**Library disinfection robot with ultraviolet lamps and mist**

**Who needs it**
- Libraries that want reading rooms and aisles treated after closing without extra staff.
- Our dealers install and service it with hand tools, on site.

**Volume and cost**
- 200 a year.
- Parts and assembly at most 6,000 dollars each. Tooling must pay back within three years.

**Size and mass**
- At most 600 x 600 x 1,650 mm, and 70 kg empty.
- Turns on the spot within a 700 mm circle.

**Driving**
- At least 0.7 m/s, on carpet and hard floors.
- Climbs 1:12 access ramps and holds there without power.
- Crosses 8 mm door sills forward.
- Stops within 350 mm from cruising speed, also when power fails.
- Doesn't topple at a 12 degree tilt in any direction, full or empty.

**Treatment**
- At least 55 W of UV-C lamps, shining to both sides from above 900 mm.
- At least 1.2 litres of mist an hour, released above 1,300 mm.
- At least 9 litres of liquid on board. Whatever carries the liquid must bear 150 N.
- 4 hours on one charge with lamps and mist on.

**Safety**
- Lamps go out when a person comes near.
- It stops at stairs, and on touching an obstacle at creeping speed.
- Stop button 600 to 1,700 mm above the floor, for the standard 22.3 mm panel hole.
- Spills and leaks stay off the electrics.

**Use and service**
- Touch screen of at least 9 inches, 800 to 1,050 mm above the floor.
- Filled and emptied without taking covers off.

**Must fit**
- Our charging dock: two contacts at the robot's back, 44 mm apart, 48 mm above the floor, 29.4 V, 4 A.
- Our hand charger: two-pin GX16 plug.

---

**What the ramp asks of the wheels**

I take 60 kg for the empty robot and 15 kg for the liquid that its supports must bear, so 75 kg drives. A 1:12 ramp is 4.76 degrees: 75 x 9.81 x sin 4.76° = 61 N. Rolling at 2% adds 15 N. Two 165 mm wheels then need 76 x 0.0825 / 2 = 3.1 N m each. A bought 6.5 inch hub motor gives 5 N m rated and 14 peak, with no gearing to mount or maintain. It cruises at 0.8 m/s.

**Turning on the spot**

Two driven wheels stand on the robot's middle line, with four castors around them. The farthest point, a front bumper corner, then sweeps a circle of about 557 mm. Driven wheels 150 mm further back would need only front castors, but the same corner would sweep about 825 mm, and the limit is 700.

Six wheels on a rigid plate would leave a driven wheel hanging in a dip. Each motor therefore sits on its own milled aluminium arm, with the axle 100 mm behind the pivot and a coil spring at 150 mm. The spring gives about 74 N at mid travel. Times 1.5, plus 41 N for wheel and arm, that puts about 150 N on the floor. Over 10 mm up or down the load runs from 97 to about 205 N. The wheel's middle lies 43 mm outside the arm's, so at 205 N the two pivot bushes, 20 mm apart, each take about 205 x 43 / 20 = 441 N, or 4.4 MPa. Peak thrust raises that to 7 or 8.

The price is side stability. The castors keep only 60 x 9.81 - 300 = 289 N, and they can stand no further out and still swivel inside the bumper.

**Stopping before stairs and shins**

Each motor has a 4 N m spring-applied brake that closes when power goes. Together they give 8 / 0.0825 = 97 N, against the ramp's 61. From 0.8 m/s, 75 kg stops in 0.25 m, plus 0.04 m while the brakes close.

Four range finders look down and outward through the tinted band and meet the floor 420 mm ahead of the leading castors, so an edge is seen in time.

A bumper that absorbed full speed would need about 290 mm of stroke. Instead lidar, depth camera and sonars slow the robot to 0.1 m/s near obstacles, and to 0.03 m/s down a ramp. From 0.1 m/s on the level it needs 1.3 mm to trip a switch, 5 while the brakes close and 3.9 of braking, out of an 11 mm stroke. The bumper's front half slides on two shoulder screws in an acetal block and on a tail hanger well behind them, so a corner knock can't cock it.

**Liquid above, electrics below**

The battery lies lowest, on the 6 mm steel chassis plate. Boards and computer stand on the upper of the two decks above it, then the tank, then the mist chamber. With the tank at the bottom its mouth would be below 400 mm, an awkward height for a canister. Here it is at about 600 mm, and the chamber's overflow runs back to the tank by itself.

The cost is liquid over electrics. A drip tray under the tank roofs both boards and the computer and drains by a hose to the floor. The mist shelf is a pan that drains into the tray. The tank's spout leans back 40 degrees to a window in the rear skin, and a cup welded round it sheds spills outside. A shut-off coupling empties the tank from outside.

The tank shelf is 2 mm steel spanning 208 mm. Under 150 N it sees 150 x 208 / 8 / 180 = 22 MPa; DX51D sheet breaks at no less than 270.

**Light and mist from one slim mast**

Lamps in the body's sides would shine too low, so they go on a mast. An extruded aluminium spine, 76 x 72 mm, carries everything: a lamp housing on each side with two 16 W tubes, the head on top, and inside it the leads and a 40 mm mist duct. A six-disc atomiser rated at 1.5 l/h makes the mist, and a fan drives it to two nozzles in the head. Head shells, collar, shoulder cover and screen bezel are ASA, which stands the lamps' light better than ABS.

**Lamps that fail dark**

Five presence sensors lie in series in the line that holds a lamp relay. A person, a dead sensor or a loose plug drops it, and the controller drops a second relay. The stop button cuts drives, lamps and mist through two contacts. Twisting it out restarts neither drives, lamps nor mist; that is done on the screen.

**Four hours from one pack**

Cruising with lamps and mist takes 230 W. A bought 25.9 V pack of 1,088 Wh, with a tenth in reserve, gives 1,088 x 0.9 / 230 = 4.26 h.

**Tools for 200 a year**

The shells are up to 600 mm tall. Injection tools for them couldn't pay back in three years, so body, skirt, bumper and shoulder are vacuum-formed in 3 mm sheet. That asks for draft, even walls and routed openings, and for separate lugs to screw into.

The head halves, collar, screen housing, bezel and sensor windows are small and detailed, so they get moulds, whose payback isn't shown yet. Hidden plastic lugs are laser-sintered. Decks and brackets are laser-cut and bent, posts are turned or sawn profile, and arms, pivot blocks, bumper guide and chamber lid are fully milled. The tank is rotomoulded, since it is hollow with a spout.

**Leads and hoses**

Leads rise through grommets in both decks, run up trunking on the frame posts and enter the mast from the sides through its foot. The motor leads have slack for the arms. Hoses link tank, pump and chamber.

**Built upward, opened from behind**

The chassis gets castors, drives, bumper slide and battery, then the decks, frame and tank. The top shelf goes on, the mist chamber slides in under it, and mast, screen and head follow, then the covers, and the lamps last.

Four screws free the rear shell. Behind it are fuses, boards, tank straps and the front shell's screws. The tank slides out backward. So does the mist chamber, after two screws, its sleeve, a hose and two plugs. Four more screws free the rear skirt, for the battery. Hex keys undo all these.

**Check against the brief**

The model that follows doesn't yet have the touch edge along rear and sides, the sprung contacts, the spill guards, the ramp speeds or the wider base against toppling; all hold up its release.

- Size: met, 500 x 518 x 1,461 mm. Turning circle: met, 557 mm; grown to 600 mm, the same outline sweeps about 557 x 600 / 518 = 645 mm.
- Mass: 60 kg is an estimate, to be weighed.
- Speed: met on paper, 0.8 m/s, on carpet too: rated torque gives 10 / 0.0825 = 121 N, or 16% of the weight, well above the drag of short-pile carpet. Ramp: met on paper, 3.1 of 5 N m, and the brakes hold 97 N against 61.
- Sill: 10 mm forward on peak torque is an estimate, to be tested. It doesn't manage that in reverse.
- Stopping: 0.29 m on the level by calculation, to be tested. Down a 1:12 ramp the robot gains 61 / 75 x 0.05 s = 0.04 m/s while the brakes close. They then have 97 - 61 = 36 N to spare, and from 0.8 m/s would need about 0.8 m. The controller therefore holds it to 0.45 m/s there: 0.02 + 0.49² x 75 / (2 x 36) = 0.27 m by calculation, to be tested. The dealer marks ramps on the robot's map, so that it slows before the edge.
- Tilt: estimated at 16 degrees or more fore and aft and 17 sideways when full, to be tested; empty, still to be worked out.
- Lamps: met, 64 W, tubes from about 1,030 mm up. Mist: released at 1,461 mm; the atomiser is rated at 1.5 l/h, and output at the nozzles is to be tested.
- Liquid: met, about 10.4 litres, on supports sized for 150 N.
- Running time: 4.26 h by calculation, but only 1,088 x 0.9 / 4 - 230 = 15 W is spare. Carpet may take that, so the draw must be measured on it, and the pack may have to grow.
- Lamp cut-out: to be tested, as the sensors' range through their windows isn't measured. Stair detection: to be tested through the tinted band.
- Touch stop: forward on the level, about 10 of 11 mm by calculation, a thin margin, to be tested. Down a 1:12 ramp, where it gains the same 0.04 m/s, it would need about 28 mm from 0.1 m/s, and push the obstacle some 17 mm before it stood. There the controller lets it creep at no more than 0.03 m/s, forward and backward: 1.3 + 2.5 + 5.2 = 9 mm by calculation, to be tested too. Backward: missed, since the bumper's rear half is fixed and has no switch; there the robot relies on its sonar. That half must get a pressure-sensitive edge that yields another 12 mm after it trips, as the stop takes 5 + 3.9; it adds some length, and the charging contacts must be sprung, to reach the dock past it and still give way with it. In turning, a knock on the flank is missed too, as the front half slides only fore and aft; the edge must run on along both sides. The edge's depth and force and the contacts' travel have to be worked out together with the wider base.
- Stop button: met, at 784 mm in a 22.3 mm hole. Screen: met, 10.1 inches at 921 mm.
- Filling, emptying, dock and charger: provided for as asked. Spills: missed, as what the cup sheds runs down over the charging socket and contacts; they need a gutter above, and the socket a cap. The atomiser's driver stands in the leak pan, and must be raised or sealed. Leak paths are to be tested.
- Cost: not costed. Formed shells, few moulds and bought drives serve it; parts, assembly and tool payback must be priced before release.

Toppling I can't accept: about 20 N sideways on the head starts it rocking (289 x 0.096 / 1.4), and an estimated 55 to 65 N topples it. The base must grow toward the 600 mm allowed, with drive wheels and castors further out; the push it then withstands has to be worked out and tested, and may still call for ballast, within the 70 kg allowed. Added mass lengthens braking, so the speeds and strokes above must be worked out again for it.

Weak spots still open: on a side slope of 8 to 10 degrees the uphill castors lift, which the wider base must cure. Releasing the brakes to push the robot needs charge in the pack; the buyer has yet to be asked whether that will do.

design.py (build123d, millimetres) builds the pieces and their assembly, and ends with product, the parts list, where each made piece names the folder of its shop programs. Its other words: bodies: what moves as one, the first standing still; joins: how the copies of a body hold; joints: a tree, each at 0 in the pose drawn; stops: copies that meet at the end of a range; followers: pushed along until they touch; rolls: how it runs on the floor; springs: their two ends; cables: drawn only; order: each copy with the way it comes from, and how far; show: about six seconds of the product at work; comes_out: pulls right out; along: threaded on before the wire is fixed; carries: the load of its use; yearly: how many are made in a year; spec: the ratings, loads, sizes and flows of such a product; drives: what moves each axis. Part 1 of 5:

FILE: design.py
"""Indoor service robot with a lamp and mist mast, on a two-wheel differential base. Its front is -y, its left +x."""
import functools
import math

from build123d import *


# ---- Skin: heights above the floor, and half widths of its rounded-square plan
FLOOR_GAP, BUMPER_TOP, SKIRT_Z, BAND_Z, BODY_Z = 25, 64, 66, 195, 232
BODY_TOP, SHOULDER_TOP, COLLAR_TOP, MAST_TOP = 830, 915, 995, 1356
BASE_HALF, SKIRT_TOP_HALF, BAND_HALF, BODY_HALF, SHOULDER_HALF = 250, 247.5, 241, 180, 132
BUMPER_HALF, BUMPER_FOOT_HALF = 247, 240
BUMPER_OUT = 17  # the front half stands so far forward that its front and corners lead the skirt through the whole stroke
SIDE_ANGLE = 20  # each side's arc reaches this far from its middle
BASE_CORNER, BODY_CORNER, SHOULDER_CORNER = 80, 52, 40  # x and y of the corner arcs' centres
BODY_TAPER, FLARE_HEIGHT, FLARE_POWER, RIM_ROUND, SHOULDER_ROUND = 1.5, 280, 4.5, 14, 10
WALL, EDGE_R, SEAM = 3, 6, 0.6
MOULD_WALL, DRAFT, BOSS_D, ROOT_R = 2.5, 1, 9, 1
SKIRT_LIP_HALF, BUMPER_LIP_HALF = 232, 230  # inner edges of the turned-in lips
BAND_T, BAND_FLAT = 2, 3  # short flats between the band's arcs
BOND, TAPE = 0.1, 0.25  # a glue line, and double-sided tape
SONAR_Z, SONAR_PITCH, SONAR_D, SONAR_ANGLE = 133, 24, 10, 23.5
SLOT_Z, SLOT_W, SLOT_H = 503, 66, 20
PANEL_W, PANEL_Z, PANEL_TOP, PANEL_R, PANEL_T = 114, 640, 860, 48, 1.5
STOP_Z, STOP_HOLE, STOP_RISE, STOP_TRAVEL = 784, 22.3, 33, 5  # IEC 60947-5-1 panel hole
STATUS_Z, STATUS_W, STATUS_H = 683, 20, 42
POWER_Z, POWER_HOLE, SOCKET_Z, SOCKET_HOLE = 796, 19.2, 172, 16.2  # rear power button and GX16 socket
RELEASE_ANGLE = 10  # the brake release button stands so far round the back from the power button
VENT_Z, VENT_W, VENT_H, VENT_PITCH, VENTS = 718, 110, 5, 12, 7  # rear air slots, above any spill from the filler

# ---- Chassis and decks
THICK_PLATE, PLATE, SHEET = 6, 4, 2
CLEAR = {3: 3.4, 4: 4.5, 5: 5.5, 6: 6.6, 8: 9}  # ISO 273 medium
CLINCH_HOLE = {4: 5.4, 5: 6.4}
INSERT_D, INSERT_L, INSERT_HOLE = 5, 6, 8
SINK_D = {3: 6.72, 4: 8.96}  # ISO 10642 heads
DOWEL_D, DOWEL_L, DOWEL_SEAT, DOWEL_SLIP = 6, 12, 8, 6.1  # ISO 2338, pressed into a reamed hole
WASHER_T, TERMINAL_T = 1, 0.75  # ISO 7093 washer; crimped ring terminal
STAY_D, SPIGOT_D = 12, 8  # posts whose spigot takes the screw's pull
CHASSIS_Z, BASE_DECK_Z, CHASSIS_HALF, BODY_DECK_HALF = 85, 184, 236, 244
CHASSIS_TOP, BASE_DECK_TOP, DECK_TOP = CHASSIS_Z + THICK_PLATE, BASE_DECK_Z + PLATE, BODY_Z + PLATE
WELL_X, WELL_HALF, ARM_WELL_X, ARM_WELL_Y = 160, 88, 128, -38  # openings for the wheels, and for the arms' saddles and springs
PILLAR_X, PILLAR_Y, PILLAR_D, PILLAR_L, PILLAR_TAP = 168, 140, 20, BASE_DECK_Z - CHASSIS_TOP, 18
GAP_POST_AF, GAP_POST_L, GAP_STUD = 17, BODY_Z - BASE_DECK_TOP, 18
GROMMET_HOLE, RISER_X, RISER_Y, LIDAR_WAY = 30, 108, 150, (-75, -42)
LEAD_HOLE, BUMPER_WAY, CONTACT_WAY, DRAIN_WAY = 16, (-88, -104), (92, 205), (-144, 108)
SKIRT_LUG_R, FOOT_LUG_R, TOP_LUG_R = 132, 122, 92  # screws, from the corner arcs' centres
SKIRT_PIN_R, PEG_D, PEG_H, PEG_OUT = 122, 5, 3, 11  # a dowel or a peg beside its screw clocks each rear lug
ANGLE_W, ANGLE_RISE, ANGLE_FOOT, ANGLE_PITCH = 24, 40, 16, 12  # the brackets that the front shell is screwed to
TOP_SEAT, FOOT_SEAT, SEAT_LUG_H = (141, -100), (178, -120), 16  # (x, y) where its lugs meet them
FRONT_LUG_ANGLES, REAR_LUG_ANGLES, LUG_H, LUG_SCREW = (27, 66), (42, 66), 20, 12
LAP_W, LAP_T, SKIRT_LAP, BODY_LAP = 20, 2, (75, 175), (530, 810)
BUMPER_LAP, BUMPER_LAP_SEAT = (34, 60), 12

# ---- Running gear
TRACK, WHEEL_D, WHEEL_W, RIM_D, AXLE_D, AXLE_FLAT, AXLE_END = 380, 165, 50, 132, 16, 7, 59
# The pivots hang low under the chassis, so that thrust changes a wheel's load by only half its own size
AXLE_Z, ARM_L, PIVOT_Z, ARM_X, ARM_W, ARM_EYE, SWING = WHEEL_D / 2, 100, 50, 147, 28, 10, 5.7
AXLE_RISE, SADDLE_TOP, SADDLE_L = AXLE_Z - PIVOT_Z, 39, 50  # heights from the pivot
CAP_PITCH, CAP_T, BUSH_GRIP, HUB_BEARINGS = 30, 10, 0.08, (-24, 20)
MAGNET_OD, MAGNET_W, BACK_IRON_T = 118, 26, 4
PIVOT_D, PIVOT_L, BUSH_D, FORK_GAP, FORK_W, FORK_BASE, EAR_BEVEL, LEAD_IN = 10, 40, 12, 30.2, 20, 20, 5, 0.8
FORK_MID, FORK_PITCH, FORK_DOWEL_PITCH = -2.5, 18, 42
SPRING_ARM, DROOP_ARM, DROOP_L, DROOP_HOLE = 150, 43, 50, 11  # from the pivot
SPRING_OD, SPRING_WIRE, SPRING_COILS, SPRING_FREE = 28, 2.5, 10, 99  # 74 N: each drive wheel bears 150 N, and the castors the rest
SEAT_D, SEAT_T, SEAT_H, GUIDE_D, GUIDE_L, GUIDE_TAP, BUFFER_H = 30, 3, 11, 20, 37.5, 12, 10
TOWER_TOP, TOWER_WEB, TOWER_FOOT, TOWER_W, TOWER_PITCH = 140, 120, 96, 56, 36
SPRING_Y, SPRING_Z = SPRING_ARM - ARM_L, PIVOT_Z + ARM_EYE + SEAT_T
GUIDE_Z = TOWER_TOP - THICK_PLATE
SPRING_L = GUIDE_Z - SEAT_T - SPRING_Z
CASTOR_D, CASTOR_W, CASTOR_TRAIL, CASTOR_PITCH, CASTOR_SWEEP = 63, 20, 22, 48, 55.5
CASTOR_X, CASTOR_Y = 118, {-1: -164, 1: 157}  # front and rear, as far out as they can swivel inside the bumper

# ---- Bumper slide, charging contacts and battery
BUMP, CARRIER_Y, CARRIER_T, TONGUE_X, TONGUE_Y, TONGUE_W = 11, -180, 4, 28, 220, 90
SLIDE_X, SLIDE_Z, SLIDE_D, SLIDE_L = 30, 72, 8, 60
BLOCK_Y, BLOCK_Z, BLOCK_W, BLOCK_POCKET = CARRIER_Y + BUMP, 45.5, 88, 26
LAND_D, LAND_L, RELIEF_D = 8.3, 6, 9.5  # each slide screw bears on one short land, in which it may lean 3 degrees
BLOCK_SCREWS, BLOCK_SINK = [(0, 10), (0, 39)], 5  # from the block's front
TAIL_W, TAIL_Y, WING_W, WING_ROOT, WING_Y = 26, 40, 18, 28, -97  # the carrier's tail, and its cross bar to the bumper's wings
WING_PLAY = 1.5  # up and down, on their hangers
SWITCH_X, SWITCH_Y = SLIDE_X + 12.5, CARRIER_Y - 20.5  # the tip of a slide screw holds each switch closed until the bumper moves
SWITCH_HOLES, SWITCH_T = [(-11.1, 5.15), (11.1, -5.15)], 10.3  # V3 microswitch
SWITCH_EAR, SWITCH_SLOT_PITCH, SWITCH_ADJUST = 23, 18, 2  # each is set 0.5 past its click, which scatters by 1.2 either way
RETURN_OD, RETURN_WIRE, RETURN_COILS, RETURN_FREE = 11.5, 1, 10, 46
SPACER_D, SPACER_L, SPACER_TAP, TRIM_X, TRIM_Y = 10, CHASSIS_Z - FLOOR_GAP - WALL, 12, 208, 116
CONTACT_X, CONTACT_Y, CONTACT_Z, CONTACT_D, CONTACT_H, CONTACT_STUD, CONTACT_EAR = 22, 234, 48, 18, 12, 20, 52
CONTACT_WALL = 5  # a nut and washer hold each contact in it; the terminal lies between that nut and a second one
BATTERY_W, BATTERY_L, BATTERY_H, BATTERY_Y = 150, 280, 86, 55
STRAP_Y, STRAP_W, STRAP_X, STRAP_PITCH, PAD_T, PAD_FITTED = 98, 36, 96, 18, 3, 2.2  # soft foam, 10 kPa at this squeeze: 45 N
PAD_W, PAD_H, RETAINER_H, RETAINER_PITCH, RETAINER_SCREW = 134, 32, 44, 64, 14
RETAINER_Y = BATTERY_Y + BATTERY_L / 2 + PAD_FITTED

# ---- Electrics: (x, y) of each unit and the pitch of its screws
DRIVER_AT, DRIVER_PITCH = (0, -152), (140, 60)
LIDAR_AT, LIDAR_PITCH = (0, -182), (64, 64)
# The floor sensors look down and outward through the band, at spots 19 outside the tyres and 420 ahead of the leading castors.
# From 0.8 m/s the filled robot stops in 285, of which 40 pass while the brakes close
FLOOR_SENSOR_X, FLOOR_SENSOR_Y, FLOOR_SENSOR_DIP, FLOOR_SENSOR_SPLAY = 112, 186, 32, 18
FLOOR_SENSOR_W, FLOOR_SENSOR_H, FLOOR_SENSOR_T, FLOOR_SENSOR_PITCH = 30, 18, 12, 20
SENSOR_SHEET, SENSOR_RISE, SENSOR_FOOT, SENSOR_NOTCH = 1.5, 8, 7.5, -1  # their brackets, and the notches in the body deck, from the bend
COMPUTER_AT, COMPUTER_PITCH = (0, -125), (164, 80)
POWER_AT, POWER_SIZE, CONTROL_AT, CONTROL_SIZE = (0, 118), (160, 110), (0, 8), (170, 70)
BOARD_T, BOARD_EDGE, STANDOFF, VOLTS = 1.6, 5, 8, 25.9
FAN_AT, FAN_S, FAN_T, FAN_PITCH, FAN_BORE = (168, 0), 60, 25, 50, 57
SPEAKER_AT, SPEAKER_PITCH, SPEAKER_BORE = (-172, 0), 42, 46
BALLAST_X, BALLAST_PITCH, ANTENNA_X, ANTENNA_Y = 141, 120, 108, -25
# Sockets on the two boards, from each board's middle
POWER_PLUGS = {"battery": (62, 42), "drives": (62, -42), "lamps": (33, -44), "mist": (12, -44), "charge": (14, 46), "computer": (-62, 46),
               "screen": (-46, 46), "stop": (-18, -46), "link": (-49, -46), "button": (-26, 46)}
CONTROL_PLUGS = {"link": (-48, 28), "CAN": (-14, 28), "front sonar": (11, 28), "rear sonar": (24, 28), "floor": (37, 28), "bumper": (49, 28),
                 "head": (-49, -28), "host": (-32, -28), "level": (-14, -28), "pump": (10, -28), "blower": (22, -28), "fan": (36, -28),
                 "status": (48, -28)}

# ---- Frame, tank and mist unit
POST, POST_X, POST_Y, POST_TAP, POST_LIP = 20, 115, 85, 14, 1.8  # 20 x 20 profile, slot 6
TANK_SHELF_TOP, MIST_SHELF_TOP, TOP_SHELF_Z, TOP_SHELF_T, TOP_SHELF_HALF = 318, 652, 818, 8, 173
TOP_SHELF_TOP, POST_L = TOP_SHELF_Z + TOP_SHELF_T, TOP_SHELF_Z - DECK_TOP
SHELF_L, SHELF_FLANGE, SHELF_SCREW = 270, 30, 18
APRON_W, APRON_L = 144, 380  # the tank shelf runs on under the drip tray's ends, and takes the straps' pull
LIP_W, LIP_Y, LIP_H, LIP_GAP, SHELF_DRAIN = 196, 140, 8, 32, (70, -120)  # the mist shelf's end lips, and its drain holes over the tank
SCREEN_WAY, TRUNK_W, TRUNK_H, TRUNK_Z, TRUNK_L = (0, -66), 25, 40, 385, 200
CAMERA_Y, CAMERA_PITCH, CAMERA_SCREWS = -156, 24, 45
TRAY_W, TRAY_L, TRAY_H, TRAY_T, TRAY_DRAFT = 206, 364, 36, 2, 5  # it lies under all that is wet, and roofs both boards and the computer
TANK_W, TANK_L, TANK_H, TANK_R, TANK_WALL, BELT_X = 190, 266, 236, 25, 4, 56  # 10.4 litres
MAT_T, CUSHION_T = 2, 10
TRAY_Z = TANK_SHELF_TOP + MAT_T
TANK_Z = TRAY_Z + TRAY_T + CUSHION_T
TANK_TOP = TANK_Z + TANK_H
RAIL_Z, RAIL_T, RAIL_PLAY, RAIL_END, RAIL_SUNK = 370, 15, 1, 120, 0.5  # the rails that locate the tank
RAIL_X = TANK_W / 2 + RAIL_PLAY
SUMP_W, SUMP_L, SUMP_H, SUMP_DROP = 44, 70, 44, 8
OUTLET_Y, OUTLET_Z, OUTLET_BORE, OUTLET_THREAD, OUTLET_PITCH = 156, TANK_Z + 7, 8, 13.16, 1.337  # G1/4
OUTLET_BOSS, OUTLET_HOLE, OUTLET_WINDOW = 13, 18, 32
NECK_HOLE, NECK_D, NECK_H, NECK_FLANGE, NECK_PITCH, LANCE_Y, LANCE_HOLE = 50, 56, 36, 4, 4, -70, 30
NECK_Y, NECK_Z, NECK_TILT, SPOUT_D, SPOUT_L = 152, 575, 40, 78, 90  # the tank's spout leans back, and brings the mouth out through the skin
NECK = Location((0, NECK_Y, NECK_Z), (-NECK_TILT, 0, 0))
POCKET_W, POCKET_R, POCKET_T, POCKET_GAP, POCKET_DRAFT = 120, 14, 2.5, 4, 3
POCKET_BACK, POCKET_RIM, POCKET_TOP, POCKET_ROOF = 116, 194, 656, 10  # y of its back and rim; its roof's height at the rim, and slope
DRAIN_AT, DRAIN_BORE = (-82, 112), 6
CHAMBER_Y, CHAMBER_W, CHAMBER_L, CHAMBER_H, CHAMBER_T = 47, 100, 166, 100, 2
LID_W, LID_L, LID_T, GASKET_T, GASKET_FITTED = 140, 194, 15, 4, 2.7
LID_SCREWS = [(x, y) for x in (-61, 61) for y in (-72, 0, 72)]
SLED_L, SLED_SCREWS, SLED_LIFT = 164, [(-83, 70), (83, 70)], 11  # the plate on which the chamber lifts out backward
CHAMBER_POST_L = CHAMBER_H + 1
FLANGE_Z = MIST_SHELF_TOP + PLATE + CHAMBER_POST_L
LID_Z = FLANGE_Z + CHAMBER_T + GASKET_FITTED
BLOWER_Y, STEM_AT, BARB_AT, DUCT_D, DUCT_WALL, DUCT_SEAT = -46, (0, 2), (30, 2), 40, 2, 7  # on the lid
STEM_HOLE, STEM_L, BLOWER_TAP, BLOWER_DRILL = 10.2, 26, 11.2, 12.4
STUB_L, COUPLING_D, COUPLING_L = 20, 45, 55  # a soft sleeve joins the lid's stub to the duct
OVERFLOW_Y, OVERFLOW_HOLE, OVERFLOW_WAY, LIQUID_DEPTH = CHAMBER_Y + BLOWER_Y, 16.5, 26, 56  # 32 of it over the atomiser's discs
RING_T, RING_FITTED = 1.5, 1.2  # sealing washers
PUMP_AT, PUMP_PITCH, MIST_DRIVER_AT, MIST_DRIVER_PITCH, HOSE_WAY = (25, -100), (40, 44), (-87, 20), 110, (-64, -100)

# ---- Screen
SCREEN_W, SCREEN_L, SCREEN_TILT, BEZEL_T, SCREEN_T = 260, 222, 15, 14, 32
SCREEN = Location((0, -67, 921), (SCREEN_TILT, 0, 0))  # the middle of its glass
SEAL_T, SEAL_FITTED, FOOT_HOLE = 3, 2, 11  # the foam under it, and the holes that its feet pass
CASE_T = SCREEN_T - SEAL_FITTED
GLASS_W, GLASS_L, GLASS_T, LCD_W, LCD_L = 234, 190, 2, 224, 150
BEZEL_PITCH, HOUSING_SCREWS = (190, 172), [(x, y) for x in (-68, 68) for y in (-45, 30)]
BEZEL_HOLE = 4.8  # ISO 273 coarse, as bezel and housing each shrink in a mould of their own
SCREEN_HOLE, SCREEN_HOLE_Y, BRACKET_LEGS, BRACKET_W, BRACKET_FOOT = 24, -8, (-125, -6), 170, 16

# ---- Mast and head
MAST_Y, MAST_W, MAST_D, SPINE_W, HOUSING_R, HOUSING_WALL, HOUSING_MOUTH = 90, 160, 72, 76, 5, 2.5, 63
COLLAR_W, COLLAR_D, COLLAR_R, COLLAR_Z = 164, 81, 9, 885
COLLAR_SCREWS = [(x, COLLAR_TOP - 8) for x in (-18, 18)]  # (x, z)
FOOT_D, FOOT_T, FOOT_PCD, PORT_PITCH, PORT_TAP, WAY_W, WAY_D = 130, 12, 110, (60, 57), 14, 66, 44
FOOT_WAY_W = 88  # the mast's leads come in from the sides, clear of the mist chamber's way out
SPINE_Z = TOP_SHELF_TOP + FOOT_T
SPINE_L, HOUSING_L = MAST_TOP - SPINE_Z, MAST_TOP - COLLAR_TOP - SEAM
LAMP_Z, LAMP_L, LAMP_D, LAMP_OUT, LAMP_PITCH, PIN_PITCH = (COLLAR_TOP + MAST_TOP) / 2, 288, 16, 31, 31, 4.75  # T5 tube, G5 cap
LAMP_Y, NOTCH_L, NOTCH_FLOOR = 7, 60, 20  # a finger has 15 in front of each tube, and a notch in the housing behind the rear one
REFLECTOR_T, HOLDER_T, HOLDER_FACE, HOLDER_SCREW, HOLDER_PITCH = 0.8, 12, 144.5, 22, 21
HOLDER_FOOT = HOUSING_WALL + REFLECTOR_T + 3
END_COVER_H, END_COVER_T = 27, 1.5  # the plain ends above and below each lamp strip
# The head's sections: height, width, depth and corner radius
HEAD_ROWS = [(0, 168, 84, 26), (22, 215.8, 123.8, 51.9), (24, 216, 124, 52), (66, 214, 122, 51), (74, 208, 118, 49), (102, 134, 68, 27)]
HEAD_SPLIT, HEAD_H, HEAD_FLOOR, HEAD_BOSS_Z = HEAD_ROWS[2][0], HEAD_ROWS[-1][0], 3.5, 62
CHIN_ROWS = [(HEAD_FLOOR, 167, 83, 26), (21.6, 206.4, 114.4, 47.2), (HEAD_SPLIT + 2, 206.6, 114.6, 47.3)]  # inside the head's base
EYE_Z, EYE_D, EYE_T, EYE_OUT, EYE_HOLE, EYE_PITCH = 55, 56, 2, 1.8, 18, 39
NOZZLE_X, NOZZLE_D, MIC_X, MIC_D, PIR_D = 51, 17.5, 29, 4, 10
NOZZLE_HOLE, NOZZLE_PROUD, HEAD_LIP, HEAD_DRAINS = 22, 3, 6, [(-16, 38.5), (16, 38.5)]  # grommets, and what keeps drips out of the spine
WINDOW_Z, WINDOW_H, WINDOW_X, WINDOW_R, WINDOW_T = 48, 32, 44, 51, 0.8  # the grey belt round each side of the head
WINDOW_SILL = WINDOW_Z - WINDOW_H / 2
HOOK_W, HOOK_L, HOOK_T, HOOK_HOLE, HOOK_HOLE_X = 2, 2, 1, 3, WINDOW_X + 0.2  # its ends snap into the dome
PIR_ANGLES = (-15, 60)  # of the presence sensors behind it, rearward from the lamps' beam; each sees 50 degrees each way
HEAD_SCREWS, MANIFOLD_Z, MANIFOLD_SOCKET, NOZZLE_BORE = [(-92, 0), (92, 0), (0, 48)], 30, 15, 13.5
DUCT_Z = TOP_SHELF_Z + 1
DUCT_L = MAST_TOP + MANIFOLD_Z + MANIFOLD_SOCKET - DUCT_Z

SIDES = {"left": 1, "right": -1}
CENTRE = ((0, 0),)
FRONT, SIDE = Plane.XZ, Plane.YZ  # sketch planes that look forward and to the left


# ---- Features
def grid(pitch_x, pitch_y, at=(0, 0)):
    """The corners of a rectangle; with one pitch 0, the ends of a line."""
    return sorted({(at[0] + i * pitch_x / 2, at[1] + j * pitch_y / 2) for i in (-1, 1) for j in (-1, 1)})


def boss(d, start, end, at=CENTRE, on=Plane.XY, mode=Mode.ADD):
    with BuildSketch(on.offset(start)) as circles:
        with Locations(*at):
            Circle(d / 2)
    extrude(circles.sketch, end - start, dir=on.z_dir, mode=mode)


def bore(d, start, end, at=CENTRE, on=Plane.XY):
    boss(d, start, end, at, on, Mode.SUBTRACT)


def cone(d, start, end, at=CENTRE, on=Plane.XY, mode=Mode.ADD, draft=DRAFT):
    """A drafted boss or hole, which widens from d at its start."""
    with BuildSketch(on.offset(start)) as circles:
        with Locations(*at):
            Circle(d / 2)
    with BuildSketch(on.offset(end)) as wider:
        with Locations(*at):
            Circle(d / 2 + abs(end - start) * math.tan(math.radians(draft)))
    for face in circles.sketch.faces():
        loft([face, wider.sketch.faces().sort_by_distance(face.center())[0]], ruled=True, mode=mode)


def pad(width, length, start, end, r=0, at=CENTRE, on=Plane.XY, mode=Mode.ADD):
    with BuildSketch(on.offset(start)) as rectangles:
        with Locations(*at):
            RectangleRounded(width, length, r) if r else Rectangle(width, length)
    extrude(rectangles.sketch, end - start, dir=on.z_dir, mode=mode)


def pocket(width, length, start, end, r=0, at=CENTRE, on=Plane.XY):
    pad(width, length, start, end, r, at, on, Mode.SUBTRACT)


def hexagon(across_flats, start, end, mode=Mode.ADD):
    with BuildSketch(Plane.XY.offset(start)) as flats:
        RegularPolygon(across_flats / 2, 6, major_radius=False)
    extrude(flats.sketch, end - start, dir=(0, 0, 1), mode=mode)


def turned(*corners):
    """A body of revolution about z from (radius, z) corners."""
    with BuildSketch(Plane.XZ) as section:
        Polygon(*corners, align=None)
    revolve(section.sketch, Axis.Z)


PITCH = {3: 0.5, 4: 0.7, 5: 0.8, 6: 1, 8: 1.25, 10: 1.5}
TAP_DRILL = {3: 2.5, 4: 3.3, 5: 4.2, 6: 5, 8: 6.8, 10: 8.5}


def tapped(d, mouth, depth, at=CENTRE, on=Plane.XY):
    """A blind thread, drilled three pitches deeper; a negative depth goes down."""
    bore(d, mouth, mouth + depth, at, on)
    bore(TAP_DRILL[d], mouth, mouth + depth + math.copysign(3 * PITCH[d], depth), at, on)


def folded(corners, thickness, width, on):
    """Sheet bent along the corners of its middle line, with an inside radius of one thickness."""
    with BuildSketch(on) as section:
        with BuildLine():
            FilletPolyline(*corners, radius=1.5 * thickness)
        trace(line_width=thickness)
    extrude(section.sketch, width / 2, both=True)


def corner_radius(half, corner):
    return half - corner * (1 + math.tan(math.radians(SIDE_ANGLE / 2)))


def plan(half, corner=BASE_CORNER, z=0):
    """The rounded square: four flat arcs, and four corner arcs tangent to them."""
    r, a = corner_radius(half, corner), math.radians(SIDE_ANGLE)
    u, v, d = corner + r * math.cos(a), corner + r * math.sin(a), corner + r * math.sqrt(0.5)
    quarter = [Edge.make_three_point_arc((u, -v, z), (half, 0, z), (u, v, z)), Edge.make_three_point_arc((u, v, z), (d, d, z), (v, u, z))]
    return Face(Wire([edge.rotate(Axis.Z, turn) for turn in range(0, 360, 90) for edge in quarter]))


def oblong(z, width, length, r, y=0):
    with BuildSketch(Plane((0, y, z))) as outline:
        RectangleRounded(width, length, r)
    return outline.sketch.face()


def drafted(width, length, r, start, end, draft=DRAFT, y=0, mode=Mode.ADD):
    """A rounded block that narrows from its start."""
    less = abs(end - start) * math.tan(math.radians(draft))
    loft([oblong(start, width, length, r, y), oblong(end, width - 2 * less, length - 2 * less, r - less, y)], ruled=True, mode=mode)


def insert_bosses(at, mouth, root):
    """Leaves cored bosses for heat-set inserts standing in the hollow that is being built."""
    seat = mouth + math.copysign(INSERT_L, root - mouth)
    cone(BOSS_D, mouth, root, at, mode=Mode.SUBTRACT)
    boss(INSERT_D, mouth, seat, at)
    cone(INSERT_D, seat, root, at, draft=-DRAFT)


def at_corners(angles, z, corner=BASE_CORNER, ends=(-1, 1)):
    """Frames on the corner arcs' centres, with x pointing outward at these angles from the side: the front ones, then the rear ones."""
    return [Location((s * corner, end * corner, z), (0, 0, end * (90 - s * (90 - angle)))) for end in ends for s in (end, -end) for angle in angles]


def spots(frames, r):
    return [tuple((frame * Pos(r, 0, 0)).position)[:2] for frame in frames]


def facing(point, way, x_dir=None):
    return Location(Plane(origin=point, x_dir=x_dir, z_dir=way))


# ---- The skin's outer bodies
def eased(run, round_off):
    return math.hypot(run, round_off) - round_off


def skin(z):
    """Half width and corner centre of body and shoulder at a height."""
    taper = math.tan(math.radians(BODY_TAPER))
    cone = BODY_HALF + (BODY_TOP - z) * taper
    if z > BODY_TOP:
        rise = SHOULDER_TOP - BODY_TOP
        share = eased(z - BODY_TOP, SHOULDER_ROUND) / eased(rise, SHOULDER_ROUND)
        return cone - share * (BODY_HALF - rise * taper - SHOULDER_HALF), BODY_CORNER + share * (SHOULDER_CORNER - BODY_CORNER)
    share = max(1 - eased(z - BODY_Z, RIM_ROUND) / FLARE_HEIGHT, 0) ** FLARE_POWER
    return cone + share * (BASE_HALF - BODY_HALF - (BODY_TOP - BODY_Z) * taper), BODY_CORNER + share * (BASE_CORNER - BODY_CORNER)


def skin_section(z, inset, zero):
    half, corner = skin(z)
    return plan(half - inset * math.hypot(1, skin(z + 0.5)[0] - skin(z - 0.5)[0]), corner, z - zero)


@functools.cache
def skin_body(inset, start, end, zero, count=24, crowding=1.8):
    """The solid that lies inset under the skin between two heights; its sections crowd at the lower end."""
    with BuildPart() as body:
        loft([skin_section(start + (end - start) * (k / count) ** crowding, inset, zero) for k in range(count + 1)])
    return body.part


def on_body(z, way, out=0):
    """A frame on the body's front (-1) or rear (1), with z square to the skin and x across."""
    return facing((0, way * skin(z)[0], z), (0, way, math.tan(math.radians(BODY_TAPER))), (1, 0, 0)) * Pos(0, 0, out)


def on_corner(z, rise, corner):
    """A frame with z square to the body's skin, as seen from a lug that stands at a height on a corner's diagonal."""
    low, here, high = [corner_radius(*skin(h)) + math.sqrt(2) * (skin(h)[1] - corner) for h in (z + rise - 0.5, z + rise, z + rise + 0.5)]
    return facing((here, 0, rise), (1, 0, low - high))


def bumper_wall(z):
    return BUMPER_FOOT_HALF + (z - FLOOR_GAP) * BUMPER_LEAN


def skirt_half(z):
    return BASE_HALF + (SKIRT_TOP_HALF - BASE_HALF) * (z - SKIRT_Z) / (BAND_Z - SKIRT_Z)


def under_screen(y, depth):
    """The height at y of the plane that lies depth under the screen's glass."""
    tilt = math.radians(SCREEN_TILT)
    return SCREEN.position.Z + (y - SCREEN.position.Y) * math.tan(tilt) - depth / math.cos(tilt)


@functools.cache
def skirt_body(inset, below=0):
    with BuildPart() as body:
        loft([plan(skirt_half(z) - inset, z=z - SKIRT_Z) for z in (SKIRT_Z - below, BAND_Z - inset)], ruled=True)
        fillet(body.edges().group_by(Axis.Z)[-1], EDGE_R - inset)
    return body.part


@functools.cache
def bumper_body(inset, above=0):
    height = BUMPER_TOP - FLOOR_GAP
    with BuildPart() as body:
        loft([plan(BUMPER_FOOT_HALF + (BUMPER_HALF - BUMPER_FOOT_HALF) * z / height - inset, z=z) for z in (inset, height + above)], ruled=True)
        fillet(body.edges().group_by(Axis.Z)[0], EDGE_R - inset)
    return body.part


@functools.cache
def shoulder_body(inset, below=0):
    top = SHOULDER_TOP - inset - BODY_TOP
    front = under_screen(-BASE_HALF, SCREEN_T + inset) - BODY_TOP
    ridge = (top - front) / math.tan(math.radians(SCREEN_TILT)) - BASE_HALF
    with BuildPart() as body:
        add(skin_body(inset, BODY_TOP - below, SHOULDER_TOP + 5, BODY_TOP, 12, 1.5))
        with BuildSketch(SIDE) as roof:  # flat behind, and sloping under the screen
            Polygon((-BASE_HALF, front), (ridge, top), (BASE_HALF, top), (BASE_HALF, 2 * top), (-BASE_HALF, 2 * top), align=None)
            fillet(roof.vertices().sort_by_distance((ridge, top, 0))[0], 40 - inset)
        extrude(amount=BASE_HALF, both=True, mode=Mode.SUBTRACT)
        crown = [face for face in body.faces() if face.normal_at().Z > 0.9]
        fillet([edge for face in crown for edge in face.edges() if edge.geom_type != GeomType.LINE], EDGE_R + 2 - inset)
    return body.part


@functools.cache
def head_body(first, last, inset=0):
    with BuildPart() as body:
        loft([oblong(z, w - 2 * inset, d - 2 * inset, r - inset) for z, w, d, r in HEAD_ROWS[first:last + 1]], ruled=True)
    return body.part


@functools.cache
def tub_body(width, length, height, r, inset, above=0):
    """A drafted tub of that width and length at its rim, standing on z = 0."""
    rows = [(z, inset + (height - z) * math.tan(math.radians(TRAY_DRAFT))) for z in (inset, height + above)]
    with BuildPart() as body:
        loft([oblong(z, width - 2 * less, length - 2 * less, r - less) for z, less in rows], ruled=True)
        fillet(body.edges().group_by(Axis.Z)[0], EDGE_R + 2 - inset)
    return body.part


# ---- Places that several pieces share
CASTORS = [(x, y) for x in (-CASTOR_X, CASTOR_X) for y in CASTOR_Y.values()]
PILLARS, POSTS, RISERS = grid(2 * PILLAR_X, 2 * PILLAR_Y), grid(2 * POST_X, 2 * POST_Y), grid(2 * RISER_X, 0, (0, RISER_Y))
POST_DOWELS = grid(2 * POST_X + POST - 2, 2 * POST_Y)  # each stands in a post's outer slot, and clocks it
HANGERS, TRIM_SPACERS = [grid(2 * TRIM_X, 0, (0, way * TRIM_Y)) for way in (-1, 1)]
GUIDE_SCREWS = [(x, BLOCK_Y + y) for x, y in BLOCK_SCREWS]
SWITCH_SCREWS = grid(2 * (SWITCH_X + SWITCH_EAR), SWITCH_SLOT_PITCH, (0, SWITCH_Y))
CARRIER_SCREWS = grid(2 * TONGUE_X, 0, (0, -TONGUE_Y - BUMPER_OUT)) + grid(2 * TRIM_X, 0, (0, WING_Y))
SENSOR_BRACKETS = [Location((s * FLOOR_SENSOR_X, way * FLOOR_SENSOR_Y, DECK_TOP), (0, 0, way * (90 - s * FLOOR_SENSOR_SPLAY)))
                   for s, way in grid(2, 2)]
SENSOR_LEG = Location((0, 0, SENSOR_SHEET / 2), (0, FLOOR_SENSOR_DIP, 0))
SENSOR_SEAT = SENSOR_LEG * facing((SENSOR_SHEET / 2, 0, SENSOR_RISE), (1, 0, 0), (0, 1, 0))
FLOOR_SENSORS = [bracket * SENSOR_SEAT for bracket in SENSOR_BRACKETS]
SENSOR_FEET = grid(0, FLOOR_SENSOR_PITCH, (-SENSOR_FOOT, 0))
SENSOR_SCREWS = spots([bracket * Pos(x, y) for bracket in SENSOR_BRACKETS for x, y in SENSOR_FEET], 0)
RETAINER_SCREWS = grid(RETAINER_PITCH, 0, (0, RETAINER_Y + RETAINER_SCREW))
CASTOR_SCREWS = [spot for castor in CASTORS for spot in grid(CASTOR_PITCH, CASTOR_PITCH, castor)]
FORK_SCREWS, FORK_DOWELS = [[spot for s in SIDES.values() for spot in grid(pitch, 0, (s * (ARM_X + FORK_MID), -ARM_L))]
                            for pitch in (FORK_PITCH, FORK_DOWEL_PITCH)]
DROOP_SCREWS = [(s * ARM_X, DROOP_ARM - ARM_L) for s in SIDES.values()]
TOWER_SCREWS = grid(2 * TOWER_FOOT, TOWER_PITCH, (0, SPRING_Y))
STRAP_SCREWS = grid(2 * STRAP_X, STRAP_PITCH, (0, STRAP_Y))
FOOT_SCREWS = grid(FOOT_PCD, 0) + grid(0, FOOT_PCD)
BRACKET_SCREWS = [(x, y) for x in (-50, 50) for y in (BRACKET_LEGS[0] - BRACKET_FOOT, BRACKET_LEGS[1] + BRACKET_FOOT)]
BALLAST_SCREWS, ANTENNAS = grid(2 * BALLAST_X, BALLAST_PITCH), grid(2 * ANTENNA_X, 0, (0, ANTENNA_Y))
MIST_UNIT_SCREWS = grid(*PUMP_PITCH, PUMP_AT) + grid(0, MIST_DRIVER_PITCH, MIST_DRIVER_AT)
CHAMBER_POSTS, CHAMBER_SCREWS = [[(x, CHAMBER_Y + y) for x, y in points] for points in (LID_SCREWS, SLED_SCREWS)]
POWER_HOLES, CONTROL_HOLES = [grid(w - 2 * BOARD_EDGE, h - 2 * BOARD_EDGE) + grid(0, h - 2 * BOARD_EDGE) for w, h in (POWER_SIZE, CONTROL_SIZE)]
STANDOFFS = [(at[0] + x, at[1] + y) for at, holes in ((POWER_AT, POWER_HOLES), (CONTROL_AT, CONTROL_HOLES)) for x, y in holes]
SKIRT_LUGS = at_corners(FRONT_LUG_ANGLES, CHASSIS_TOP, ends=[-1]) + at_corners(REAR_LUG_ANGLES, CHASSIS_TOP, ends=[1])
FOOT_LUGS, TOP_LUGS = at_corners((45,), DECK_TOP), at_corners((45,), TOP_SHELF_Z, BODY_CORNER)
TOP_ANGLE_SCREWS, FOOT_ANGLE_SCREWS = [[spot for s in (-1, 1) for spot in grid(ANGLE_PITCH, 0, (s * x, y + ANGLE_FOOT))]
                                       for x, y in (TOP_SEAT, FOOT_SEAT)]
SKIRT_LEAN = (BASE_HALF - SKIRT_TOP_HALF) / (BAND_Z - SKIRT_Z)
BUMPER_LEAN = (BUMPER_HALF - BUMPER_FOOT_HALF) / (BUMPER_TOP - FLOOR_GAP)
# The outside screws of the two rear covers, each from its lug
SKIRT_SCREW = facing((corner_radius(skirt_half(CHASSIS_TOP + LUG_SCREW), BASE_CORNER), 0, LUG_SCREW), (1, 0, SKIRT_LEAN))
FOOT_SCREW, TOP_SCREW = on_corner(DECK_TOP, LUG_SCREW + 2, BASE_CORNER), on_corner(TOP_SHELF_Z, -LUG_SCREW, BODY_CORNER)
SKIRT_SCREWS = [lug * SKIRT_SCREW for lug in SKIRT_LUGS[4:]]
SHELL_SCREWS = [lug * FOOT_SCREW for lug in FOOT_LUGS[2:]] + [lug * TOP_SCREW for lug in TOP_LUGS[2:]]
CORNER_SONAR = facing((corner_radius(skirt_half(SONAR_Z), BASE_CORNER), 0, 0), (1, 0, SKIRT_LEAN), (0, 1, 0))
SONARS = [*[corner * CORNER_SONAR for corner in at_corners((90 - SONAR_ANGLE,), SONAR_Z, ends=[-1])],
          *[facing((0, way * skirt_half(SONAR_Z), SONAR_Z), (0, way, SKIRT_LEAN), (1, 0, 0))
            for way in (-1, 1)]]  # the last one, at the rear
PANEL = on_body(PANEL_Z, -1)
BACK_CENTRE = Pos(0, BODY_CORNER * (1 - 1 / math.tan(math.radians(SIDE_ANGLE))))  # of the body's rear arc
RELEASE = BACK_CENTRE * Rot(0, 0, -RELEASE_ANGLE) * BACK_CENTRE.inverse() * on_body(POWER_Z, 1)
OUTLET = facing((0, OUTLET_Y, OUTLET_Z), (0, 1, 0), (1, 0, 0))
TRAY_LEAN = math.tan(math.radians(TRAY_DRAFT))
TRAY_WAY = facing((0, TRAY_L / 2 - (TRAY_Z + TRAY_H - OUTLET_Z) * TRAY_LEAN, OUTLET_Z - TRAY_Z), (0, 1, -TRAY_LEAN))  # on the tray's rear wall
RAIL_SCREWS = [facing((RAIL_X, y, 0), (-1, 0, 0), (0, 0, 1)) for y in (-POST_Y, POST_Y)]  # on a rail
SOCKET = facing((0, skirt_half(SOCKET_Z), SOCKET_Z), (0, 1, SKIRT_LEAN), (1, 0, 0))
CHIN = facing((0, -(HEAD_ROWS[0][2] + HEAD_ROWS[1][2]) / 4, HEAD_ROWS[1][0] / 2), (0, -HEAD_ROWS[1][0], (HEAD_ROWS[0][2] - HEAD_ROWS[1][2]) / 2),
              (1, 0, 0))
HEAD_W, HEAD_D, HEAD_R = HEAD_ROWS[2][1:]
HEAD_LEAN = (HEAD_R - HEAD_ROWS[3][3]) / (HEAD_ROWS[3][0] - HEAD_SPLIT)
EYE = facing((0, (EYE_Z - HEAD_SPLIT) * HEAD_LEAN - HEAD_D / 2, EYE_Z), (0, -1, HEAD_LEAN), (1, 0, 0)) * Pos(0, 0, EYE_OUT)
SIDE_PIRS = [Location((s * (HEAD_W / 2 - HEAD_R), math.copysign(HEAD_D / 2 - HEAD_R, angle), WINDOW_Z), (0, 0, 90 - s * (90 - angle)))
             * facing((WINDOW_R - 2.5, 0, 0), (1, 0, 0)) for s in SIDES.values() for angle in PIR_ANGLES]
HOOK_HOLES = grid(2 * HOOK_HOLE_X, 0, (0, WINDOW_SILL + HOOK_W / 2))  # (x, z)
HOLDER_SCREWS = grid(HOLDER_PITCH, 2 * (HOLDER_FACE + HOLDER_SCREW), (LAMP_Y, 0))  # (y, z) from the housing's middle
HOLDER_WAYS = grid(0, 2 * HOLDER_FACE + HOLDER_T, (LAMP_Y, 0))


# ---- Covers
def keep_half(way, gap):
    # The covers part at the sides, so that each half comes off by itself
    split(bisect_by=Plane((0, way * gap, 0), z_dir=(0, way, 0)), keep=Keep.TOP)


def bumper_opening(way, out=0):
    """The cut-out in the bumper's floor, which leaves a lip and the tongues that it is screwed on by, and lets the castors swivel."""
    with BuildSketch() as opening:
        with Locations((0, way * out)):
            add(plan(BUMPER_LIP_HALF))
        with Locations((0, way * (TONGUE_Y + out))):
            Rectangle(TONGUE_W, 44, mode=Mode.SUBTRACT)
        with Locations(*grid(2 * TRIM_X, 0, (0, way * (TRIM_Y - 8 + out / 2)))):
            Rectangle(40, 48 + out, mode=Mode.SUBTRACT)
        fillet(list({corner for edge in opening.edges().filter_by(GeomType.LINE) for corner in edge.vertices()}), 5)
        with Locations(*grid(2 * CASTOR_X, 0, (0, CASTOR_Y[way] - (BUMP if out else 0)))):
            Circle(CASTOR_SWEEP)
    return opening.sketch


def bumper_half(way, gap, out=0):
    with BuildPart() as bumper:
        with Locations((0, way * out)):
            add(bumper_body(0))
            add(bumper_body(WALL, 1), mode=Mode.SUBTRACT)
        extrude(bumper_opening(way, out), 2 * WALL, both=True, mode=Mode.SUBTRACT)
        keep_half(way, gap)
    return bumper.part


def hanger_slots(hangers=HANGERS, play=1.5):
    with BuildSketch() as slots:
        with Locations(*[(x, y - BUMP / 2) for x, y in hangers]):
            SlotCenterToCenter(BUMP + 1, SPIGOT_D + play, rotation=90)
    return slots.sketch.faces()


def make_front_bumper():
    with BuildPart() as bumper:
        add(bumper_half(-1, BUMP + 1, BUMPER_OUT))
        bore(CLEAR[4], -1, WALL + 1, CARRIER_SCREWS)
        extrude(hanger_slots(), WALL + 1, both=True, mode=Mode.SUBTRACT)
    return bumper.part


def make_rear_bumper():
    with BuildPart() as bumper:
        add(bumper_half(1, SEAM / 2))
        bore(CLEAR[4], -1, WALL + 1, grid(2 * TONGUE_X, 0, (0, TONGUE_Y)) + TRIM_SPACERS)
        bore(CONTACT_D + 2, -CONTACT_Y, -BASE_HALF, grid(2 * CONTACT_X, 0, (0, CONTACT_Z - FLOOR_GAP)), FRONT)
    return bumper.part


def skirt_shell(way, sonars):
    with BuildPart() as skirt:
        add(skirt_body(0))
        add(skirt_body(WALL, 1), mode=Mode.SUBTRACT)
        extrude(plan(SKIRT_LIP_HALF), BAND_Z, dir=(0, 0, 1), mode=Mode.SUBTRACT)
        keep_half(way, SEAM / 2)
        for sonar in sonars:
            bore(SONAR_D + 0.2, -2 * WALL, WALL, grid(0, SONAR_PITCH), Plane(Pos(0, 0, -SKIRT_Z) * sonar))
    return skirt.part


def make_front_skirt():
    return skirt_shell(-1, SONARS[:3])


def make_rear_skirt():
    with BuildPart() as skirt:
        add(skirt_shell(1, SONARS[3:]))
        bore(SOCKET_HOLE, -2 * WALL, WALL, on=Plane(Pos(0, 0, -SKIRT_Z) * SOCKET))
        for screw in SKIRT_SCREWS:
            bore(CLEAR[4], -2 * WALL, WALL, on=Plane(Pos(0, 0, -SKIRT_Z) * screw))
    return skirt.part


def make_band():
    """Half of the tinted window that the lidar looks through."""
    a = math.radians(SIDE_ANGLE)
    corner = corner_radius(BAND_HALF - BAND_T / 2, BASE_CORNER) - BAND_FLAT * (math.sin(a) + math.cos(a))
    side = corner + BASE_CORNER / math.sin(a)
    lost = math.degrees((BAND_FLAT + SEAM / 2) / side)  # what the seam and the end flat take from the side's arc
    arcs = [(side, SIDE_ANGLE - lost), (corner, 90 - 2 * SIDE_ANGLE), (side, 2 * SIDE_ANGLE), (corner, 90 - 2 * SIDE_ANGLE),
            (side, SIDE_ANGLE - lost)]
    with BuildPart() as band:
        with BuildSketch():
            with BuildLine():
                run = PolarLine((BAND_HALF - BAND_T / 2, SEAM / 2), BAND_FLAT, 90 + lost)
                for radius, angle in arcs:
                    arc = JernArc(run @ 1, run % 1, radius, angle)
                    run = Line(arc @ 1, arc @ 1 + (arc % 1) * BAND_FLAT)
            trace(line_width=BAND_T)
        extrude(amount=BODY_Z - BAND_Z - SEAM, dir=(0, 0, 1))
    return band.part


def body_shell(way):
    with BuildPart() as shell:
        add(skin_body(0, BODY_Z, BODY_TOP - SEAM, BODY_Z))
        add(skin_body(WALL, BODY_Z - 1, BODY_TOP, BODY_Z), mode=Mode.SUBTRACT)
        keep_half(way, SEAM / 2)
    return shell.part


def panel_windows(zero, on):
    with BuildSketch(on) as windows:
        with Locations((0, STOP_Z - zero)):
            Circle(STOP_HOLE / 2)
        with Locations((0, STATUS_Z - zero)):
            SlotOverall(STATUS_H, STATUS_W, rotation=90)
    return windows.sketch.faces()


def front_windows():
    with BuildSketch(FRONT) as slot:
        with Locations((0, SLOT_Z - BODY_Z)):
            RectangleRounded(SLOT_W, SLOT_H, 5)
    return [*slot.sketch.faces(), *panel_windows(BODY_Z, FRONT)]


def rear_windows():
    sill = pocket_floor(POCKET_RIM, 0)
    with BuildSketch(FRONT) as windows:  # drain, filler window, power button and air slots
        with Locations((0, OUTLET_Z - BODY_Z)):
            Circle(OUTLET_WINDOW / 2)
        with Locations((0, (sill + POCKET_TOP) / 2 - BODY_Z)):
            RectangleRounded(POCKET_W + 2 * POCKET_GAP, POCKET_TOP - sill + 2 * POCKET_GAP, POCKET_R + POCKET_GAP)
        with Locations((0, POWER_Z - BODY_Z)):
            Circle(POWER_HOLE / 2)
        with Locations((0, VENT_Z - BODY_Z)), GridLocations(0, VENT_PITCH, 1, VENTS):
            SlotOverall(VENT_W, VENT_H)
    return windows.sketch.faces()


def make_front_shell():
    with BuildPart() as shell:
        add(body_shell(-1))
        extrude(front_windows(), BASE_HALF, dir=(0, -1, 0), mode=Mode.SUBTRACT)
    return shell.part


def make_rear_shell():
    with BuildPart() as shell:
        add(body_shell(1))
        extrude(rear_windows(), BASE_HALF, dir=(0, 1, 0), mode=Mode.SUBTRACT)
        bore(POWER_HOLE, -2 * WALL, WALL, on=Plane(Pos(0, 0, -BODY_Z) * RELEASE))
        for screw in SHELL_SCREWS:
            bore(CLEAR[4], -2 * WALL, WALL, on=Plane(Pos(0, 0, -BODY_Z) * screw))
    return shell.part

def panel_body(out, past, ruled=False):
    """The skin grown by a glue line, and by a little more where the panel laps over the shoulder."""
    heights = range(PANEL_Z - past, PANEL_TOP + past + 1, 4)
    with BuildPart() as body:
        loft([PANEL.inverse() * skin_section(z, -out - BOND - SEAM * min(max((z - BODY_TOP + 24) / 24, 0), 1), 0) for z in heights], ruled=ruled)
    return body.part


def panel_outline():
    with BuildSketch() as outline:
        Rectangle(PANEL_W, PANEL_TOP - PANEL_Z, align=(Align.CENTER, Align.MIN))
        fillet(outline.vertices().group_by(Axis.Y)[0], PANEL_R)
    return outline.sketch.face()


def make_dark_panel():
    with BuildPart() as panel:
        extrude(panel_outline(), 40, both=True)
        add(panel_body(PANEL_T, 6), mode=Mode.INTERSECT)
        add(panel_body(0, 12), mode=Mode.SUBTRACT)
        extrude(panel_windows(PANEL_Z, Plane.XY), WALL, both=True, mode=Mode.SUBTRACT)
    return panel.part


def collar_opening():
    return oblong(0, COLLAR_W + 2 * SEAM, COLLAR_D + 2 * SEAM, COLLAR_R + SEAM, MAST_Y)


def make_shoulder_cover():
    slope = Plane(Pos(0, 0, -BODY_TOP) * SCREEN * Pos(0, 0, -SCREEN_T))
    with BuildPart() as cover:
        add(shoulder_body(0))
        add(shoulder_body(WALL, 1), mode=Mode.SUBTRACT)
        extrude(collar_opening(), 100, dir=(0, 0, 1), mode=Mode.SUBTRACT)
        bore(FOOT_HOLE, -2 * WALL, WALL, HOUSING_SCREWS, slope)
        bore(SCREEN_HOLE, -2 * WALL, WALL, [(0, SCREEN_HOLE_Y)], slope)
    return cover.part


def make_skirt_lug():
    """An angle screwed on the chassis plate. The front skirt is bonded to its lugs, and the rear skirt screwed to its own from outside."""
    mid = SHEET / 2
    wall = corner_radius(skirt_half(CHASSIS_TOP + mid), BASE_CORNER) - WALL - TAPE - mid
    with BuildPart() as lug:
        folded([(SKIRT_PIN_R - 6, mid), (wall, mid), (wall - (LUG_H - mid) * SKIRT_LEAN, LUG_H)], SHEET, 16, FRONT)
        bore(CLINCH_HOLE[4], 0, SHEET, [(SKIRT_LUG_R, 0)])
        bore(DOWEL_D + 0.2, 0, SHEET, [(SKIRT_PIN_R, 0)])
        bore(CLINCH_HOLE[4], -2 * WALL, 0, on=Plane(SKIRT_SCREW))
    return lug.part


def make_foot_lug():
    """Screwed on the body deck; the rear shell is screwed to it from outside."""
    with BuildPart() as lug:
        pad(44, 24, 0, 10, at=[(FOOT_LUG_R + 14, 0)])
        pad(26, 24, 0, LUG_H, at=[(FOOT_LUG_R + 23, 0)])
        add(FOOT_LUGS[2].inverse() * skin_body(WALL + BOND, BODY_Z, BODY_Z + 40, 0, 10, 1), mode=Mode.INTERSECT)
        fillet(lug.edges().filter_by(Axis.Z).group_by(Axis.X)[0], 8)
        bore(INSERT_D, 0, INSERT_HOLE, [(FOOT_LUG_R, 0)])
        cone(PEG_D - 0.6, -PEG_H, 0, [(FOOT_LUG_R + PEG_OUT, 0)], draft=4)
        bore(INSERT_D, -WALL - BOND - INSERT_HOLE, 0, on=Plane(FOOT_SCREW))
    return lug.part


def make_rear_lug():
    """Screwed under the top shelf; the rear shell is screwed to it."""
    with BuildPart() as lug:
        pad(40, 28, -6, 0, at=[(TOP_LUG_R + 12, 0)])
        pad(20, 28, -LUG_H, 0, at=[(TOP_LUG_R + 22, 0)])
        add(TOP_LUGS[2].inverse() * skin_body(WALL + BOND, BODY_TOP - 40, BODY_TOP - 1, 0, 1, 1), mode=Mode.INTERSECT)
        fillet(lug.edges().filter_by(Axis.Z).group_by(Axis.X)[0], 8)
        bore(CLEAR[4], -6, 0, [(TOP_LUG_R, 0)])
        bore(INSERT_D, -WALL - BOND - INSERT_HOLE, 0, on=Plane(TOP_SCREW))
        cone(PEG_D - 0.6, PEG_H, 0, [(TOP_LUG_R + PEG_OUT, 0)], draft=4)
    return lug.part


def corner_lug(corner, seat, rise):
    """Bonded in a corner of the front shell, and screwed from behind. It has a seat at each end, so that it suits either side."""
    (x, y), z, half = seat, corner.position.Z + rise, SEAT_LUG_H / 2
    robot = corner.inverse()
    with BuildPart() as lug:
        pad(BASE_HALF, BASE_HALF, z - half, z + half, at=[(BASE_HALF / 2 - y, y - BASE_HALF / 2)], on=Plane(robot))
        add(robot * skin_body(WALL + BOND, z - SEAT_LUG_H, z + SEAT_LUG_H, 0, 8, 1), mode=Mode.INTERSECT)
        bore(2 * math.hypot(x - corner.position.X, y - corner.position.Y) - 16, rise - half, rise + half)
        for face in (facing((x, y, z), (0, 1, 0)), facing((-y, -x, z), (-1, 0, 0))):
            bore(INSERT_D, -INSERT_HOLE, 0, on=Plane(robot * face))
    return lug.part


def make_front_lug():
    return corner_lug(TOP_LUGS[1], TOP_SEAT, -ANGLE_RISE)


def make_front_foot_lug():
    return corner_lug(FOOT_LUGS[1], FOOT_SEAT, ANGLE_RISE)


def make_shell_bracket():
    """A lug of the front shell seats on its face at y = 0; a straight driver reaches the screw from behind, past the posts."""
    mid = SHEET / 2
    with BuildPart() as bracket:
        folded([(mid, ANGLE_RISE + 7), (mid, mid), (ANGLE_FOOT + 8, mid)], SHEET, ANGLE_W, SIDE)
        bore(CLEAR[4], 0, SHEET, grid(ANGLE_PITCH, 0, (0, ANGLE_FOOT)))
        bore(CLEAR[4], -SHEET, 0, [(0, ANGLE_RISE)], FRONT)
    return bracket.part


def lap_strip(span):
    with BuildPart() as strip:
        pad(LAP_W, span[1] - span[0], 0, LAP_T, 3)
    return strip.part


def make_skirt_lap():
    return lap_strip(SKIRT_LAP)


def make_body_lap():
    return lap_strip(BODY_LAP)


def make_bumper_lap():
    """Bonded in the bumper's rear half; its tongue lies behind the gap that the front half closes."""
    height, tip, end = BUMPER_LAP[1] - BUMPER_LAP[0], -BUMP - 7, BUMPER_LAP_SEAT + SEAM
    with BuildPart() as lap:
        pad(end - tip, height, -LAP_T, 0, 2, [((tip + end) / 2, 0)])
        pad(BUMPER_LAP_SEAT, height, 0, LAP_T, 2, [(end - BUMPER_LAP_SEAT / 2, 0)])
    return lap.part


# ---- Chassis and decks
def make_chassis_plate():
    with BuildPart() as plate:
        with BuildSketch() as outline:
            add(plan(CHASSIS_HALF))
            with GridLocations(2 * BASE_HALF, 0, 2, 1):
                Rectangle(2 * (BASE_HALF - WELL_X), 2 * WELL_HALF, mode=Mode.SUBTRACT)
            with Locations(*grid(2 * BASE_HALF, 0, (0, (ARM_WELL_Y + WELL_HALF) / 2))):
                Rectangle(2 * (BASE_HALF - ARM_WELL_X), WELL_HALF - ARM_WELL_Y, mode=Mode.SUBTRACT)
            with GridLocations(2 * ARM_WELL_X, 0, 2, 1):  # notches for the motor leads
                Rectangle(80, 22, mode=Mode.SUBTRACT)
            fillet(list({corner for edge in outline.edges().filter_by(GeomType.LINE) for corner in edge.vertices()}), 4)
        extrude(amount=THICK_PLATE, dir=(0, 0, 1))
        bore(CLEAR[8], 0, THICK_PLATE, PILLARS)
        bore(CLEAR[4], 0, THICK_PLATE, spots(SKIRT_LUGS, SKIRT_LUG_R) + HANGERS + TRIM_SPACERS)
        with Locations((0, TAIL_Y, THICK_PLATE)):
            CounterSinkHole(CLEAR[4] / 2, SINK_D[4] / 2, THICK_PLATE, 90)
        bore(LEAD_HOLE, 0, THICK_PLATE, [BUMPER_WAY, CONTACT_WAY, DRAIN_WAY])
        bore(DOWEL_SLIP, 0, THICK_PLATE, FORK_DOWELS + DROOP_SCREWS)
        bore(DOWEL_D, 0, THICK_PLATE, spots(SKIRT_LUGS[4:], SKIRT_PIN_R))
        bore(6, 0, THICK_PLATE, CASTOR_SCREWS + TOWER_SCREWS)
        bore(CLEAR[6], 0, THICK_PLATE, FORK_SCREWS)
        bore(5, 0, THICK_PLATE, STRAP_SCREWS + RETAINER_SCREWS + GUIDE_SCREWS + SWITCH_SCREWS)
        bore(4, 0, THICK_PLATE, grid(*DRIVER_PITCH, DRIVER_AT) + grid(2 * CONTACT_EAR, 0, (0, TONGUE_Y)))
    return plate.part
